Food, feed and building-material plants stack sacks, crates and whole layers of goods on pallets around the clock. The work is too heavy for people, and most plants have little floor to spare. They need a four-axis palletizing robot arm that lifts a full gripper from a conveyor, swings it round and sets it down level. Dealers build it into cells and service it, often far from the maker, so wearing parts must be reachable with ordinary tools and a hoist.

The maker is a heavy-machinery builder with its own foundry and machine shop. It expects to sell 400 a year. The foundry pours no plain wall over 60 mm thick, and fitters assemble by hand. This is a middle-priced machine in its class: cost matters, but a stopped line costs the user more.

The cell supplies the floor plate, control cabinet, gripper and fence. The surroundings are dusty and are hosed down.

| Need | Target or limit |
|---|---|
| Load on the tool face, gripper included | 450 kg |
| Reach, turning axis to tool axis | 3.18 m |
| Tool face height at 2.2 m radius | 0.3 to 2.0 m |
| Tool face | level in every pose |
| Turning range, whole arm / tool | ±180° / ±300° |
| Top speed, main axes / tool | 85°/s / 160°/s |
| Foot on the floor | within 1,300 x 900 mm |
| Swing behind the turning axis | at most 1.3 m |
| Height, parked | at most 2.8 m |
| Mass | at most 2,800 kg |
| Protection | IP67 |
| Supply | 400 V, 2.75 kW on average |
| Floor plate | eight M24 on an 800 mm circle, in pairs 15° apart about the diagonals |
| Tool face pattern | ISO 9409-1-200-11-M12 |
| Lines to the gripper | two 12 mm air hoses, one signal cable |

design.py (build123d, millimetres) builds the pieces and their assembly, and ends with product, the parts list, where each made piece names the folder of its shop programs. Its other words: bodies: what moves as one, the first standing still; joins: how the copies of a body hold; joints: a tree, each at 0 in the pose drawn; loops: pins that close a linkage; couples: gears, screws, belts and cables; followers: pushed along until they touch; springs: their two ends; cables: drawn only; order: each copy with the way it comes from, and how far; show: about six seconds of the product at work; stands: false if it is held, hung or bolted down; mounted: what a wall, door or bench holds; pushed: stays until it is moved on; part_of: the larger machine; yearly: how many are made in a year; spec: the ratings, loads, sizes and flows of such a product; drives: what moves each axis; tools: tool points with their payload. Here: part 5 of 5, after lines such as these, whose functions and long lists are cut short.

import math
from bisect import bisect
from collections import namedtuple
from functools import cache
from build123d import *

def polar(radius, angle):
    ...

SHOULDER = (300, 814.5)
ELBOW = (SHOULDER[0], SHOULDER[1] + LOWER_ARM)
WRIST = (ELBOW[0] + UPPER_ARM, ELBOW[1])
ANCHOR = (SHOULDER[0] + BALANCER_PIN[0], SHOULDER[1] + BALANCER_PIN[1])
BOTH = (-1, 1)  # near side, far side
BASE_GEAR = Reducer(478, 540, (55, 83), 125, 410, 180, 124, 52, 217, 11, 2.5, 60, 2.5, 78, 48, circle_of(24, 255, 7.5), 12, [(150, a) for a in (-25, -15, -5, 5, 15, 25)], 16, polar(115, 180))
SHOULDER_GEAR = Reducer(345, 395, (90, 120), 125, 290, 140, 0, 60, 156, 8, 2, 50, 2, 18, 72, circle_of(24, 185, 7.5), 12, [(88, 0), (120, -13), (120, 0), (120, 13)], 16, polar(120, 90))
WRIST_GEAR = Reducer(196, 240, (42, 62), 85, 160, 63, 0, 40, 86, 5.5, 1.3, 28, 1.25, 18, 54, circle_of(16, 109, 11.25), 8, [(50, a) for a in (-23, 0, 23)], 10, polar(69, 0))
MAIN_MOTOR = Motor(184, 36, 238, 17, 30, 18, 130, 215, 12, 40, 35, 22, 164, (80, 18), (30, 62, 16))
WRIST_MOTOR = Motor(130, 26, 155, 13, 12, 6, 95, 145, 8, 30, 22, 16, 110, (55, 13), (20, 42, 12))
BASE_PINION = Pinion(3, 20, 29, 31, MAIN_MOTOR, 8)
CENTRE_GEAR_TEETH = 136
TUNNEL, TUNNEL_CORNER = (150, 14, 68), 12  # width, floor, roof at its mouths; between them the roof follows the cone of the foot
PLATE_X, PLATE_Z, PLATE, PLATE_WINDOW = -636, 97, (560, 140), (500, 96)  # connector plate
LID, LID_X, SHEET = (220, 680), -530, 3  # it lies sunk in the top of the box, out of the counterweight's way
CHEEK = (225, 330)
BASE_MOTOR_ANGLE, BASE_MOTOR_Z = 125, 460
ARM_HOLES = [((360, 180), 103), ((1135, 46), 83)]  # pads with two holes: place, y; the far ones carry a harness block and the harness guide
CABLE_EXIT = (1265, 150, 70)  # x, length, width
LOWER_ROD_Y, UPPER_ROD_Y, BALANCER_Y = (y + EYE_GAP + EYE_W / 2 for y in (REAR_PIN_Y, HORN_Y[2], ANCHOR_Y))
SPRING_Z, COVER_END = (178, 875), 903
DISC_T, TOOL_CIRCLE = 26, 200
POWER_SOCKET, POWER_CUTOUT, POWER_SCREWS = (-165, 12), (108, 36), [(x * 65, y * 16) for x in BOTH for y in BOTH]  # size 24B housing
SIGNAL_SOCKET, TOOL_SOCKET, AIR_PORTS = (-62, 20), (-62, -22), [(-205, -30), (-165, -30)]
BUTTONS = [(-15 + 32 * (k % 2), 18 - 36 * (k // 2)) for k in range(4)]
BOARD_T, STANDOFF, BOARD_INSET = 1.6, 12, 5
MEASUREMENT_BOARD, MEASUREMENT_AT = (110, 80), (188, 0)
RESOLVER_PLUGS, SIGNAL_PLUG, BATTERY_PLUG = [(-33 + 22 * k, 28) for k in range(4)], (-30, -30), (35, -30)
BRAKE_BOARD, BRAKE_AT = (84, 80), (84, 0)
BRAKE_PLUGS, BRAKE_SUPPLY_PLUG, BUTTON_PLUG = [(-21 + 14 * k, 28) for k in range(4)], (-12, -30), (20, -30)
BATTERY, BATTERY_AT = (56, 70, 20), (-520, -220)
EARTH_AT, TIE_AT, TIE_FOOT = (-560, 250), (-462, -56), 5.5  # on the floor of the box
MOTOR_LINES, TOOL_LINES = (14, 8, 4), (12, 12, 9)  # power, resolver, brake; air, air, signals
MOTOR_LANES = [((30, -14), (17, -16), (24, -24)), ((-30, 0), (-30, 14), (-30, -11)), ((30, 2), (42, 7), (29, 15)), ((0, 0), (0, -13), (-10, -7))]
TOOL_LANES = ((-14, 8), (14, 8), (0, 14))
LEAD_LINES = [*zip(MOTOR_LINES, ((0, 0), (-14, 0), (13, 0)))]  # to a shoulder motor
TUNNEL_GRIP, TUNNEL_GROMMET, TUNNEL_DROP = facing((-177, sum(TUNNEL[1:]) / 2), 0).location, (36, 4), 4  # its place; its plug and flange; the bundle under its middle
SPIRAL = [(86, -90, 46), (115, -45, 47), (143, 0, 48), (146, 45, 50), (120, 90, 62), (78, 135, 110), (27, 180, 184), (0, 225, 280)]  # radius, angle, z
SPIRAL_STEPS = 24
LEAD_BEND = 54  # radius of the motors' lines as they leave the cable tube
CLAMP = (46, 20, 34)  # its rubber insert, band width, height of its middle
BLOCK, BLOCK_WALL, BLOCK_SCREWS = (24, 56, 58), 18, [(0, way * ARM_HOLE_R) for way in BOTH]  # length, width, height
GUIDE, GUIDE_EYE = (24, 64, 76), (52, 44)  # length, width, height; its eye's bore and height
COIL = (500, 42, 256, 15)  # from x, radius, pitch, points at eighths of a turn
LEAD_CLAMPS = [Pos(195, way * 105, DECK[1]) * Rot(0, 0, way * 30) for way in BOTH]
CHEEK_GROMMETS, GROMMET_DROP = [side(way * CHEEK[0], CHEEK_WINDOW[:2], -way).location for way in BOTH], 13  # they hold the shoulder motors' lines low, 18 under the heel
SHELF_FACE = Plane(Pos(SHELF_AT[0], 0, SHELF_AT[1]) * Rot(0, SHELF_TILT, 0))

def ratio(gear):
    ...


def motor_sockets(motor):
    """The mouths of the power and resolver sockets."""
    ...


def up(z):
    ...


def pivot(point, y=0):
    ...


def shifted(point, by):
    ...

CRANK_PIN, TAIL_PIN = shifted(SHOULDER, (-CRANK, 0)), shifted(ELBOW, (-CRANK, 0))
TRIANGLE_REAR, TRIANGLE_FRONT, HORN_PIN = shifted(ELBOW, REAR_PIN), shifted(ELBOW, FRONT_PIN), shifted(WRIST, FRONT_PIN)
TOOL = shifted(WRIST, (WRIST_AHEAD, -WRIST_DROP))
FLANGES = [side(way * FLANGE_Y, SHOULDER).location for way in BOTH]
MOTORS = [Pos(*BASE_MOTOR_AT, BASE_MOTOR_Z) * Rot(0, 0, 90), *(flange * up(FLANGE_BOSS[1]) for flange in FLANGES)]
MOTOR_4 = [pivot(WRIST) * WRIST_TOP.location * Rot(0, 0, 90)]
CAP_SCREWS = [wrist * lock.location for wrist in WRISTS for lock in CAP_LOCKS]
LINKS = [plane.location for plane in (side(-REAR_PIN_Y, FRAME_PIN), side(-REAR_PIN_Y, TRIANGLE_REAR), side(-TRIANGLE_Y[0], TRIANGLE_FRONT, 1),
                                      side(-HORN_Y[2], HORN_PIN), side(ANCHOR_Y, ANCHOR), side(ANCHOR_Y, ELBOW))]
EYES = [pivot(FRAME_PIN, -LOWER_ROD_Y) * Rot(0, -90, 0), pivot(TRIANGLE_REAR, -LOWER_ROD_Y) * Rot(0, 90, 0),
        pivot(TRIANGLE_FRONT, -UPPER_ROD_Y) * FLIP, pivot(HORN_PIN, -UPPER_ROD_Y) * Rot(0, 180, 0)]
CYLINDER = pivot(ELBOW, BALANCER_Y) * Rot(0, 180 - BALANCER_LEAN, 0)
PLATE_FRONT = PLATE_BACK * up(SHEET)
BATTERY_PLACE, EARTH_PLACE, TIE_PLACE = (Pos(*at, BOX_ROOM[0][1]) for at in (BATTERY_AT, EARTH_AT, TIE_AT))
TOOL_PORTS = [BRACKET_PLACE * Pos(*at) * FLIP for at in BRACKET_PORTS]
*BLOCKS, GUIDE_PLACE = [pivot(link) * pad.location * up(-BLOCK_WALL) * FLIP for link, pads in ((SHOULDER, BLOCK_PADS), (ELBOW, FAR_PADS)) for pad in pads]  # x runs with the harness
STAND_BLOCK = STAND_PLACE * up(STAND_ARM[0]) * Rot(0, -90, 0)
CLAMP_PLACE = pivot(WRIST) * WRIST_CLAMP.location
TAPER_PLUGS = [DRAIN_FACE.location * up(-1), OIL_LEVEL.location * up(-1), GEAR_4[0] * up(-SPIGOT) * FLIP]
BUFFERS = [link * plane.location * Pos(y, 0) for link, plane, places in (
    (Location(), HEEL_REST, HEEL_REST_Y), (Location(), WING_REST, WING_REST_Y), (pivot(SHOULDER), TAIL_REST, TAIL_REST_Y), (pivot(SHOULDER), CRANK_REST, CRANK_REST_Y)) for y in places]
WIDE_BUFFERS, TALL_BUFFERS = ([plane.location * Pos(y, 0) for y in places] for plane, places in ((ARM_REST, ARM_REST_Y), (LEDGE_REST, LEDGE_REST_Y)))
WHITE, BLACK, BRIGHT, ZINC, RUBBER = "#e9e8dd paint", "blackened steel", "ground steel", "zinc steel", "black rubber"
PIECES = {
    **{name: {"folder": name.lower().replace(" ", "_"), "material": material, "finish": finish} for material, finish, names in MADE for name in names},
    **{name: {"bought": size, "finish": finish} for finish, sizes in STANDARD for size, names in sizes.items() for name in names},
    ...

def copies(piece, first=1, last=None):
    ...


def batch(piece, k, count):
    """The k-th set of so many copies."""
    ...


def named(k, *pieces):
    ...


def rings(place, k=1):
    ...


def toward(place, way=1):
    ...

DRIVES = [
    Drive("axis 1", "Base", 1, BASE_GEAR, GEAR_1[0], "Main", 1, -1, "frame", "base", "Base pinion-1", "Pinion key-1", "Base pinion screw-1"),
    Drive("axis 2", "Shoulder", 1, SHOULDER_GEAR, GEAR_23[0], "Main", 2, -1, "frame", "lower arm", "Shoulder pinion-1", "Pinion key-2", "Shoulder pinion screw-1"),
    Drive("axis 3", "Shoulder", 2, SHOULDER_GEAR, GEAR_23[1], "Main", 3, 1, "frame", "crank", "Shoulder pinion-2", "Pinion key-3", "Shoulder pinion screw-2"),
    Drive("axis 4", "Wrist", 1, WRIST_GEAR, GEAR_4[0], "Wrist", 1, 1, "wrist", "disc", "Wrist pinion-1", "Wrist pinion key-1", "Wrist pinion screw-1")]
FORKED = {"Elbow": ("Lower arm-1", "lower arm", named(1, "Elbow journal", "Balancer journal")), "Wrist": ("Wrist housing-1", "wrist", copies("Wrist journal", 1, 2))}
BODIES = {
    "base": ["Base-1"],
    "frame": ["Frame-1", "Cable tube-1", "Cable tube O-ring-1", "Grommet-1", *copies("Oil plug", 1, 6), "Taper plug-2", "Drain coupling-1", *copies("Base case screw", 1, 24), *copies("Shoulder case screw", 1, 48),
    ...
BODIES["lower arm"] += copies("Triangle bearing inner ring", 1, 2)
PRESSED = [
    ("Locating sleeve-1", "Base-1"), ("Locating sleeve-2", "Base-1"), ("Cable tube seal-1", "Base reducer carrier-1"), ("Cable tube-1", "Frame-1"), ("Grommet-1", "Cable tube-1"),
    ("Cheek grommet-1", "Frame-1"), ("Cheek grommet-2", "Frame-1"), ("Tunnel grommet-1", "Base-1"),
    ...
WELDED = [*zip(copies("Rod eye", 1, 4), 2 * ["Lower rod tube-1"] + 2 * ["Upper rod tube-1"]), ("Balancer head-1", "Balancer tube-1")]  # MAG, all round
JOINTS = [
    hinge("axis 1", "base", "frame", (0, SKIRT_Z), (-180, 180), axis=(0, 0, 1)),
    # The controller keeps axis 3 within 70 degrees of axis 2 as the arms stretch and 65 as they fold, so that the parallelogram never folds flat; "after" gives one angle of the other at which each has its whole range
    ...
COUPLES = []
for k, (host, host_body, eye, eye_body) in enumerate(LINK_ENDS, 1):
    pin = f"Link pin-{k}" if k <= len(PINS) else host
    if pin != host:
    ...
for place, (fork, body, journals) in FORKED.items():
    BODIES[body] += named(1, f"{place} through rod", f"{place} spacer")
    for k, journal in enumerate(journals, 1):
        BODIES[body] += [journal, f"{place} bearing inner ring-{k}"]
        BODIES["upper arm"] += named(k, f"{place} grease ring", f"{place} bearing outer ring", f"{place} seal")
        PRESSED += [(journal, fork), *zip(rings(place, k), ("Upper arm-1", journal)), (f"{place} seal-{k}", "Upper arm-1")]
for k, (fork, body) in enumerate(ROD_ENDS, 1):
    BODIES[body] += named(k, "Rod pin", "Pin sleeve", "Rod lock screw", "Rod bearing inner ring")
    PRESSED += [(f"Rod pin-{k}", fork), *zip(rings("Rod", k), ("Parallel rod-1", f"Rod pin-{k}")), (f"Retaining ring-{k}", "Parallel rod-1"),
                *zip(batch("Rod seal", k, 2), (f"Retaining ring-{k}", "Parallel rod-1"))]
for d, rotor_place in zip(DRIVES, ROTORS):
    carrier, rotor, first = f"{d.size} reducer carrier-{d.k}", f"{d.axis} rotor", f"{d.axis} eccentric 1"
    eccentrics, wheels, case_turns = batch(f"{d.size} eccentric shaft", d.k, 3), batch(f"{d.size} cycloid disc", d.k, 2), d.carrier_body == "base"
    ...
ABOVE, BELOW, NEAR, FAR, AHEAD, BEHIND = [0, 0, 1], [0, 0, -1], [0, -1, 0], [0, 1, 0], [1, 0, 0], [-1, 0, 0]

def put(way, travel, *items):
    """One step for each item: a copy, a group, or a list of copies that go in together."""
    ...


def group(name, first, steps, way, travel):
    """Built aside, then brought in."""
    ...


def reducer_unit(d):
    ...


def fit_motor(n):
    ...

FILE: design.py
def fit_shoulder_drive(k, way, bolts, plugs):
    return [*put(way, 300, reducer_unit(DRIVES[k]), batch("Shoulder case screw", k, 24), batch("Bolt O-ring", k, 12), batch("Bolt washer", k, 12), copies(bolts, 1, 12)),
            *group(f"motor flange {k}", f"Motor flange-{k}", put(toward(FLANGES[k - 1], -1), 30, f"Flange O-ring-{k}"), way, 100),
            *put(way, 100, batch("Flange screw", k, 16), plugs), *fit_motor(k + 1)]


def pivot_bearings(place):
    return [step for k, way in ((1, NEAR), (2, FAR)) for step in put(way, 80, f"{place} grease ring-{k}", rings(place, k), f"{place} seal-{k}")]


def fit_near_journal(place):
    """It goes in until it meets the spacer; the through rod's nut clamps it there, and the ring nut ties it to the fork."""
    return put(NEAR, 400, f"{place} spacer-1", FORKED[place][2][0], *named(1, f"{place} washer", f"{place} nut", f"{place} ring nut"))


def fit_link_pin(k):
    return put(toward(LINKS[k - 1]), 150, *named(k, "Link pin", "Link pin screw"))


def fit_dampers(first, last):
    return [step for k in range(first, last + 1) for step in put(toward(BUFFERS[k - 1]), 60, f"Damper-{k}")]


def fit_block(k, *path):
    """A block, or after them the guide, comes on the harness, is led to its seat through the nearest opening, and is screwed on from outside."""
    copy, place = (f"Harness block-{k}", BLOCKS[k - 1]) if k <= len(BLOCKS) else ("Harness guide-1", GUIDE_PLACE)
    return [{"put": [copy], "path": list(path)}, *put(toward(place, -1), 60, batch("Block screw", k, 2))]


def fit_rod_pin(k):
    return put(NEAR, 180, f"Rod pin-{k}") + put(FAR, 100, *named(k, "Pin sleeve", "Rod lock screw"))


def eye_bearings(*ends):
    return [step for k in ends for step in put(toward(LINKS[k - 1]), 100, rings("Eye", k)) + put(toward(LINKS[k - 1], -1), 100, f"Eye seal-{k}")]


def close_eyes(*ends):
    return [step for k in ends for step in put(toward(LINKS[k - 1]), 45, *named(k, "Support washer", "Eye lock nut", "Eye cover", "Grease plug"))]


def fit_levelling_rod(name, *ends):
    eyes = [step for k in ends for step in put(toward(EYES[k - 1] * Rot(0, -90, 0)), 100, f"Rod eye-{k}") + put(NEAR, 80, f"Spring pin-{k}")]
    return group(name.lower(), f"{name} tube-1", eyes + eye_bearings(*ends), NEAR, 120)


OUT, IN = toward(CYLINDER), toward(CYLINDER, -1)
ORDER = [
    {"put": ["Base-1"]}, *put(BELOW, 60, copies("Locating sleeve", 1, 2)), *put(ABOVE, 120, "Dowel-1", "Stop pin-1"), *put(FAR, 120, "Stop pivot-1", "Pivot screw-1"),
    *put(ABOVE, 200, "Drain O-ring-1", "Zero pointer-1", copies("Pointer screw", 1, 2)), *put(toward(TAPER_PLUGS[0]), 60, "Taper plug-1"),
    *group("turntable", "Frame-1", [*put(BELOW, 220, reducer_unit(DRIVES[0]), copies("Base case screw", 1, 24), "Cable tube seal-1"),
                                    *group("cable tube", "Cable tube-1", put(BELOW, 240, "Cable tube O-ring-1"), ABOVE, 300), *put(ABOVE, 300, "Oil plug-1"),
                                    *put(BEHIND, 60, "Taper plug-2"), *fit_dampers(1, 4), *put(ABOVE, 60, copies("Wide damper", 1, 2))], ABOVE, 200),
    *put(BELOW, 260, copies("Base carrier bolt", 1, 18)),
    # While the base is open below, the lines are drawn through the tunnel and up the open cable tube. Then the split grommets and clamps are closed round them, and the upper run is left coiled on the deck
    *put(ABOVE, 120, "Grommet-1", "Harness post-1", copies("Post screw", 1, 2), "Harness block-4"), *put(BEHIND, 40, copies("Post screw", 3, 4)),
    *put(ABOVE, 120, "Harness trough-1", copies("Trough spacer", 1, 4), copies("Trough screw", 1, 4), copies("Lead clamp", 1, 2)), *put(FAR, 40, "Cheek grommet-1"), *put(NEAR, 40, "Cheek grommet-2"),
    # With axis 1 at zero, the lines are greased and laid untwisted in their spiral; the tunnel's grommet is closed round them at their marks and pushed home from the chamber
    {"put": ["Tunnel grommet-1"], "path": [toward(TUNNEL_GRIP, 60), [0, 0, -120]]},
    *put(BELOW, 260, "Bottom gasket-1", copies("Bottom spacer", 1, 6), "Bottom plate-1", copies("Bottom screw", 1, 6)),
    *({"put": batch(piece, k, 4), "path": [[0, 0, 140], [0, y, 0]]} for k, y in ((1, 700), (2, -700)) for piece in ("Floor washer", "Floor bolt")),
    *put(BEHIND, 150, "Plate gasket-1", copies("Plate spacer", 1, 8)),
    *group("connections", "Connector plate-1", [
        *put(BEHIND, 60, "Power socket-1", copies("Socket screw", 1, 4), copies("Signal socket", 1, 2), copies("Air union", 1, 2), copies("Brake button", 1, 4), copies("Standoff screw", 1, 8)),
        *put(AHEAD, 60, copies("Socket nut", 1, 4), copies("Signal socket nut", 1, 2), copies("Union nut", 1, 2), copies("Button nut", 1, 4), copies("Standoff", 1, 8),
             "Measurement board-1", "Brake release board-1", copies("Board screw", 1, 8))], BEHIND, 150),
    *put(BEHIND, 120, copies("Plate screw", 1, 8)), *put(ABOVE, 230, "Battery-1", copies("Battery screw", 1, 2), *named(1, "Earth lug", "Earth screw", "Harness tie", "Tie screw")),
    *fit_motor(1),
    {"group": "arm and crank", "steps": [
        {"put": ["Lower arm-1"]},
        *group("crank", "Crank-1", put(NEAR, 60, rings("Crank")) + fit_dampers(7, 8), BEHIND, 450), *put(NEAR, 150, "Crank journal-1", "Dowel-2"), *put(FAR, 150, "Dowel-4"),
        *group("crank sleeve", "Crank sleeve-1", put(NEAR, 110, rings("Sleeve")), FAR, 150), *put(FAR, 150, "Dowel-3"), *fit_dampers(5, 6)]},
    {"put": ["@arm and crank"], "path": [[-164, 0, 115], [0, 0, 650]]},  # lowered behind the ledge of the far cheek, then swung in under it
    {"put": ["Tall damper-1"], "path": [toward(TALL_BUFFERS[0], 20), [0, 0, 300]]},
    *fit_shoulder_drive(1, NEAR, "Lower arm bolt", [*copies("Oil plug", 2, 3), "Drain coupling-1"]), *fit_shoulder_drive(2, FAR, "Crank bolt", copies("Oil plug", 4, 6)),
    *group("parallel rod", "Parallel rod-1", [step for k in (1, 2) for step in put(NEAR, 80, rings("Rod", k), f"Retaining ring-{k}", f"Rod seal-{2 * k - 1}") + put(FAR, 40, f"Rod seal-{2 * k}")], ABOVE, 200),
    *fit_rod_pin(1), *put(NEAR, 40, "Keeper washer-1", "Keeper screw-1"),
    *group("upper arm", "Upper arm-1", [*pivot_bearings("Elbow"), *pivot_bearings("Wrist")], ABOVE, 250),
    *put(FAR, 280, "Balancer journal-1", copies("Collar screw", 1, 10)), *put(NEAR, 450, "Elbow through rod-1"), *fit_near_journal("Elbow"), *fit_rod_pin(2),
    {"put": ["Counterweight-1"], "path": [toward(SHELF_FACE.location, 10), list(SHELF_FACE.x_dir * -400)]}, *put(toward(SHELF_FACE.location), 300, copies("Counterweight bolt", 1, 4)),
    *group("wrist", "Wrist housing-1", [
        *fit_link_pin(4), *put(toward(CLAMP_PLACE), 60, "Harness clamp-1"), *put(BELOW, 130, reducer_unit(DRIVES[3]), copies("Wrist case screw", 1, 16)),
        *group("turning disc", "Turning disc-1", put(ABOVE, 60, "Dowel-5"), BELOW, 80), *put(BELOW, 60, copies("Disc screw", 1, 9), "Taper plug-3"), *put(AHEAD, 40, "Oil plug-7"),
        *group("tool connections", "Tool bracket-1", put(FAR, 40, ["Signal socket-3", *copies("Air union", 3, 4)]) + put(NEAR, 50, ["Signal socket nut-3", *copies("Union nut", 3, 4)]), FAR, 60),
        *put(FAR, 60, copies("Bracket screw", 1, 2)), *fit_motor(4)], AHEAD, 200),
    *group("far wrist journal", "Wrist journal-2", put(FAR, 60, "Wrist ring nut-2"), FAR, 200),  # the nut, set by gauge, is its shoulder and centres the arm
    *put(FAR, 400, "Wrist through rod-1", "Wrist washer-2", "Wrist nut-2"), *fit_near_journal("Wrist"),
    *put(NEAR, 60, "Wrist cap O-ring-1", "Wrist cap-1"), *put(FAR, 60, "Wrist cap O-ring-2", "Wrist cap-2"),
    *(step for k, place in enumerate(CAP_SCREWS, 1) for step in put(toward(place), 60, f"Cap set screw-{k}")),
    *fit_levelling_rod("Upper rod", 3, 4),
    *group("triangle", "Triangle-1", put(FAR, 100, rings("Triangle", 1), "Triangle seal-1") + put(NEAR, 100, rings("Triangle", 2)) + fit_link_pin(2) + fit_link_pin(3), NEAR, 200),
    *put(NEAR, 80, "Journal nut-1", "Triangle cap-1"), *fit_link_pin(1), *fit_levelling_rod("Lower rod", 1, 2), *close_eyes(1, 2, 3, 4),
    # The upper run of the harness is drawn through both arms
    *fit_block(1, [8, 0, 0], [0, 0, 128], [-150, 0, 0]), *fit_block(2, [14, 0, 0], [0, 0, -117], [-150, 0, 0]),
    *fit_block(3, [0, -8, 0], [175, 0, -20], [0, 150, 0]), *fit_block(4, [0, -8, 0], [-600, 0, 114], [0, 190, 0]),

    *put(FAR, 180, "Elbow cap-1", "Journal nut-2"), *fit_link_pin(5),
    # Two screws in the balancer's head set its eyes to the distance of its pins, so that it goes on, and comes off, without pull; then they give way to the plugs
    *group("balancer", "Balancer tube-1", [  # its springs are closed up in a press
        *put(IN, 40, "Balancer head-1"),
        *group("spring pack", "Piston rod-1", [  # the eye is tightened against a bar through the rod, and the piston's screw against the eye
            *group("rod guide", "Guide cover-1", put(OUT, 100, *named(1, "Guide bush", "Rod wiper", "Guide cover O-ring")), OUT, 120), *put(OUT, 120, "Piston stud-1", "Piston eye-1"),
            *put(IN, 750, "Spring guide-1"), *put(toward(CYLINDER * Rot(0, 90, 0)), 100, "Guide pin-1"),
            *put(IN, 750, *named(1, "Inner spring", "Outer spring", "Piston", "Piston screw", "Piston guide ring"))], OUT, 800),
        *put(OUT, 200, "Balancer circlip-1"), *eye_bearings(5, 6)], FAR, 250),
    *close_eyes(5, 6), *put(IN, 200, copies("Balancer plug", 1, 2)),
    # The reducers are filled with oil to their level plugs, and the turn counts are set with each axis at its zero mark
    *put(ABOVE, 230, "Lid gasket-1", copies("Lid spacer", 1, 8), "Base lid-1", copies("Lid screw", 1, 8))]


# ---- Harness
def port(body, place, point, way):
    return [body, list((place * Pos(point)).position), list(Vector(way).transform(Plane(place).reverse_transform, is_direction=True))]


def spiralled(lane):
    """From the tunnel's grommet round axis 1 and up into the cable tube. The bundle has a long lay, which brings each line to its lane in the upper grommet."""
    mouth = (TUNNEL_GRIP * Pos(0, -TUNNEL_DROP, TUNNEL_GROMMET[1])).position
    path = Edge.make_spline([mouth, *(Vector(*polar(radius, angle), z) for radius, angle, z in SPIRAL)], [Vector(AHEAD), Vector(ABOVE)], scale=False)
    shares, across, sides, points = [k / SPIRAL_STEPS for k in range(SPIRAL_STEPS + 1)], Vector(FAR), [], []
    for share in shares:
        across = (path % share).cross(across).cross(path % share).normalized()
        sides.append(across)
    lay = math.degrees(math.atan2(across.X, across.Y))
    for share, across in zip(shares, sides):
        u, v, _ = Vector(*lane).rotate(Axis.Z, lay * (math.cos(math.pi * share) - 1) / 2)
        points.append(path @ share + across * u + across.cross(path % share) * v)
    ways = [AHEAD, *((on - back).normalized() for back, on in zip(points, points[2:])), ABOVE]
    return [["base", list(point), list(way)] for point, way in zip(points, ways)]


def through_base(start, lane):
    """From a plug behind the connector plate, along the tunnel, where it lies still, and in a spiral up the cable tube. Axis 1 twists only what lies between the two grommets."""
    (u, v), tunnel = lane, sum(TUNNEL[1:]) / 2
    plug = port("base", PLATE_FRONT, start, BELOW)
    return [plug, ["base", [TIE_AT[0] - 8, u, tunnel - v], AHEAD], port("base", TUNNEL_GRIP, (u, -v - TUNNEL_DROP, -TUNNEL_GROMMET[0]), ABOVE), *spiralled(lane),
            ["frame", [v, u, BASE_MOTOR_Z + 10], ABOVE]]


def clamped(body, place, lane, height=CLAMP[2]):
    return port(body, place, (0, -lane[0], height + lane[1]), AHEAD)


def bent_over(lane, heading):
    """Out of the grommet in a quarter circle."""
    ahead, across = polar(1, heading)
    return [["frame", [lane[1] + LEAD_BEND * (1 - rise) * ahead, lane[0] + LEAD_BEND * (1 - rise) * across, BASE_MOTOR_Z + 12 + LEAD_BEND * flat], [flat * ahead, flat * across, rise]]
            for rise, flat in (polar(1, 45), polar(1, 90))]


def to_base_motor(lane, mouth):
    # Its plugs are angled, so that the lines rise close to the motor and clear of the crank's wing
    return [*bent_over(lane, 95), port("frame", MOTORS[0], mouth + (0, 13, -70), ABOVE), port("frame", MOTORS[0], mouth + (0, 13, -8), ABOVE)]


def to_shoulder_motor(k, start, lane, mouth):
    """Beside the trough to a clamp on the deck, through the grommet and the window in the cheek, and in a loop up to the motor."""
    way, end = BOTH[k - 1], port("frame", MOTORS[k], mouth, FAR)
    (x, y, _), across = end[1], [0, BOTH[k - 1], 0]
    return [*bent_over(start, way * 31), ["frame", [116, way * 78 - lane[0], 510], [0.93, way * 0.14, -0.34]], clamped("frame", LEAD_CLAMPS[k - 1], lane),
            *(port("frame", CHEEK_GROMMETS[k - 1], (lane[0], -GROMMET_DROP, z), BELOW) for z in (4, CHEEK[0] - CHEEK[1] - 10)),
            ["frame", [x, y - way * 100, 470], across], ["frame", [x, y, 580], ABOVE], end]


def coiled(lane):
    """A loose coil between the upper arm's block and its guide, in which the lines lie a little apart."""
    (start, radius, pitch, count), ((x0, z0), (x1, z1)), (u, v, _) = COIL, (at for at, _ in ARM_HOLES), Vector(*lane) * 1.4
    slope, twist = (z1 - z0) / (x1 - x0), 2 * math.pi / pitch
    for k in range(count):
        x, (y, z) = start + k * pitch / 8, polar(radius, 90 + 45 * k)
        yield port("upper arm", pivot(ELBOW), (x, y - v, z0 + slope * (x - x0) + z - u), Vector(1, -twist * z, slope + twist * y).normalized())


def to_wrist(lane, loop):
    """In a bight over the trough, up the lower arm, in a bow over the elbow and in a coil along the upper arm, which pays out through the guide: each is the slack of one joint."""
    def on(body, origin, x, z, heading, y=0, across=0, roll=0):
        (side_step, out, _), (ahead, rise) = Vector(*lane).rotate(Axis.Z, roll), polar(1, heading)
        along, under = Vector(ahead, across, rise).normalized(), Vector(rise, 0, -ahead)
        return [body, list(Vector(origin[0] + x, y, origin[1] + z) + along.cross(under) * side_step + under * out), list(along)]

    return [clamped("frame", STAND_BLOCK * Pos(BLOCK[0] / 2, 0), lane), on("frame", SHOULDER, -215, -200, 0), on("frame", SHOULDER, -80, -255, -22),
            on("lower arm", SHOULDER, 180, -140, 76), on("lower arm", SHOULDER, 174, 30, 104), on("lower arm", SHOULDER, 122, 190, 106),
            clamped("lower arm", BLOCKS[0], lane), clamped("lower arm", BLOCKS[1], lane), on("lower arm", ELBOW, 48, -175, 87), on("lower arm", ELBOW, 56, -5, 92),
            on("upper arm", ELBOW, 0, 205, 80, 10, roll=30), on("upper arm", ELBOW, 120, 280, -8, 30, roll=60), *(clamped("upper arm", BLOCKS[2] * Pos(way * BLOCK[0] / 2, 0), lane) for way in BOTH),
            *coiled(lane), clamped("upper arm", GUIDE_PLACE, lane, GUIDE_EYE[1]), on("upper arm", ELBOW, CABLE_EXIT[0] + 18, -58, -50, roll=70),
            clamped("wrist", CLAMP_PLACE, lane), on("wrist", WRIST, 320, -180, 12, -168, roll=20), on("wrist", WRIST, *loop)]


def cable(d, finish, points, name=None):
    return {"d": d, "finish": finish, **({"name": name} if name else {}), "through": points}


def on_board(at, x, y):
    """A plug on a board, seen from the front of the connector plate."""
    return at[0] + x, at[1] - y, -SHEET - STANDOFF - BOARD_T


def jumper(start, end, d=5):
    """A lead between two places behind the connector plate."""
    a, b = port("base", PLATE_FRONT, start, BELOW), port("base", PLATE_FRONT, end, ABOVE)
    return cable(d, "grey plastic", [a, ["base", [PLATE_X + 75, (a[1][1] + b[1][1]) / 2, (a[1][2] + b[1][2]) / 2]], b])


POWER_PINS = [(POWER_SOCKET[0] + x, POWER_SOCKET[1], -20) for x in (-40, 20, -20, 0, 40, -50)]
MOTOR_LOOP, TOOL_LOOP = (494, -35, 88, -65, 0.6), (408, -140, 55, -100, 1.2)  # ahead of the wrist
TORSION_CABLE, TORSION_HOSE = (f"{kind} for 360 degrees of twist a metre each way" for kind in ("robot torsion cable", "polyurethane air hose"))
CABLES = []
for k, motor in enumerate((MAIN_MOTOR, MAIN_MOTOR, MAIN_MOTOR, WRIST_MOTOR)):
    (power, resolver), starts = motor_sockets(motor), (POWER_PINS[k], on_board(MEASUREMENT_AT, *RESOLVER_PLUGS[k]), on_board(BRAKE_AT, *BRAKE_PLUGS[k]))
    for (d, beside), lane, start, mouth in zip(LEAD_LINES, MOTOR_LANES[k], starts, (power, resolver, power - (10, 0, 0))):
        branch = to_base_motor(lane, mouth) if k == 0 else to_shoulder_motor(k, lane, beside, mouth) if k < 3 else [*to_wrist(lane, MOTOR_LOOP), port("wrist", MOTOR_4[0], mouth, FAR)]
        CABLES.append(cable(d, "#e9e8dd plastic" if k in (1, 2) else RUBBER, through_base(start, lane) + branch, TORSION_CABLE))
for d, finish, lane, at, place in zip(TOOL_LINES, ("#17357a plastic", "#a39a28 plastic", RUBBER), TOOL_LANES, (*AIR_PORTS, TOOL_SOCKET), TOOL_PORTS):
    reach, loop, kind = (-16, TOOL_LOOP, TORSION_HOSE) if at in AIR_PORTS else (-14, MOTOR_LOOP, TORSION_CABLE)
    CABLES.append(cable(d, finish, [*through_base((*at, reach), lane), *to_wrist(lane, loop), port("wrist", place, (0, 0, reach), ABOVE)], kind))
CABLES.append(cable(3.6, "#7fae2a plastic", [port("base", PLATE_FRONT, POWER_PINS[5], BELOW), port("base", EARTH_PLACE, (-15, 0, 2.9), AHEAD)]))
CABLES += [jumper((*SIGNAL_SOCKET, -14), on_board(MEASUREMENT_AT, *SIGNAL_PLUG), 6), jumper(POWER_PINS[4], on_board(BRAKE_AT, *BRAKE_SUPPLY_PLUG), 7),
           *(jumper((*at, -24), on_board(BRAKE_AT, *BUTTON_PLUG), 3) for at in BUTTONS),
           *(cable(2, finish, [port("base", BATTERY_PLACE, (0, -3 * way, BATTERY[2]), ABOVE), port("base", PLATE_FRONT, on_board(MEASUREMENT_AT, *shifted(BATTERY_PLUG, (1.25 * way, 0))), ABOVE)])
             for way, finish in zip(BOTH, ("red plastic", "black plastic")))]

# Over the whole range, weight and 450 kg ask at most 12.4 kN m of axis 2, which the balancer brings down to 5, and 5.3 kN m of axis 3.
# Rated torque holds to 2000 rpm of the motors; top speed is reached for moments in each move, on their short-time rating.
# The levelling rods lead the wrist's own moment to the frame. The reducer of axis 1 is tilted by up to 24 kN m
EFFICIENCY = 0.85
RATIOS = [ratio(BASE_GEAR) * CENTRE_GEAR_TEETH / BASE_PINION.teeth, ratio(SHOULDER_GEAR), ratio(SHOULDER_GEAR), ratio(WRIST_GEAR)]
RATINGS = [(33, 100, 17500, 85)] * 3 + [(8, 24, 4000, 160)]  # the motor's steady and peak torque, the reducer's peak torque, the axis's speed

product = {
    "name": "Four-axis palletizing robot, 450 kg, 3.18 m",
    "yearly": 400,
    "pieces": PIECES,
    "bodies": BODIES,
    "joins": [[a, b, "press"] for a, b in PRESSED] + [[a, b, "weld"] for a, b in WELDED] + [["Balancer circlip-1", "Balancer tube-1", "snap"], ["Piston guide ring-1", "Piston-1", "snap"]],
    "joints": JOINTS,
    "loops": [{"between": bodies, "at": [point[0], y, point[1]], "axis": FAR} for bodies, point, y in (
        (["parallel rod", "upper arm"], TAIL_PIN, 0), (["lower rod", "triangle"], TRIANGLE_REAR, -LOWER_ROD_Y), (["upper rod", "wrist"], HORN_PIN, -UPPER_ROD_Y), (["piston", "frame"], ANCHOR, BALANCER_Y))],
    "couples": COUPLES,
    "followers": [{"joint": "stop pin", "between": ["Stop pin-1", "Frame-1"], "pushed": True}],
    # The inner spring is wound left-handed, so that it can't mesh with the outer, and all ends are ground flat
    "springs": [{"copy": spring, "from": ["piston", list((CYLINDER * up(SPRING_Z[0])).position)], "to": ["balancer", list((CYLINDER * up(SPRING_Z[1])).position)]}
                for spring in ("Outer spring-1", "Inner spring-1")],
    "drives": [{"joint": d.axis, "by": named(d.m, f"{d.motor} motor stator", f"{d.motor} motor rotor"), "rated": round(steady * gearing * EFFICIENCY - 50, -2),
                "peak": min(round(peak * gearing * EFFICIENCY - 50, -2), limit), "speed": speed, "brake": True} for d, gearing, (steady, peak, limit, speed) in zip(DRIVES, RATIOS, RATINGS)],
    "tools": [{"on": "Turning disc-1", "at": [TOOL[0], 0, TOOL[1]], "payload_kg": 450}],
    # Rails, all fused in the controller cabinet, whose emergency stop opens two contactors ahead of the drives and drops the brake rail:
    #   drive outputs 3 x 400 V, axes 1 to 3 at 16 A (50 A peak) on 4 mm2, axis 4 at 6 A (18 A peak): power socket, one 14 mm cable to each motor, with earth and thermistor cores
    #   protective earth, 4 mm2: power socket, a green and yellow lead to a screw of its own in the base; each motor cable earths its motor and the casting under it
    #   brakes 24 V, 5 A: power socket, 7 mm lead, brake release board with its fuse, a 4 mm pair beside each motor cable; each button releases its own brake by a 3 mm lead
    #   measurement 24 V, 0.3 A and the serial link: signal socket, 6 mm lead, measurement board, one screened 8 mm cable to each resolver
    #   turn counting without the controller 3.6 V, 0.4 mA: battery, a red and a black lead, measurement board, which pulses the resolvers from it
    #   tool 24 V, 2 A and signals: tool socket, 9 mm cable, socket on the wrist; two 12 mm air hoses run beside it
    # All lines that pass a joint are torsion cable or polyurethane hose for 360 degrees a metre each way
    "cables": CABLES,
    "order": ORDER,
    "show": [
        {"move": {"axis 1": -60, "axis 2": 42, "axis 3": 58, "axis 4": 60}, "seconds": 1.5},
        {"move": {"axis 2": 12, "axis 3": 10}, "seconds": 1},
        {"move": {"axis 1": 60, "axis 2": 20, "axis 3": -10, "axis 4": -240}, "seconds": 2},
        {"move": {"axis 2": 26, "axis 3": 22}, "seconds": 0.8},
        {"move": {"axis 1": 0, "axis 2": 0, "axis 3": 0, "axis 4": 0}, "seconds": 1.6}],
    "stands": False,
    "mounted": ["Base-1"],
    "part_of": "palletizing cell",  # sold by itself; the cell gives it its floor plate, cabinet, gripper and fence
    "spec": {"grams": 2460000, "size": [None, None, 2504], "ip": 67, "volts": 400, "watts": 2750, "mates": [["Turning disc-1", f"PCD {TOOL_CIRCLE}"], ["Base-1", "PCD 800"]],
             "loads": [{"on": "Turning disc-1", "newtons": 4415, "way": BELOW}]},
}
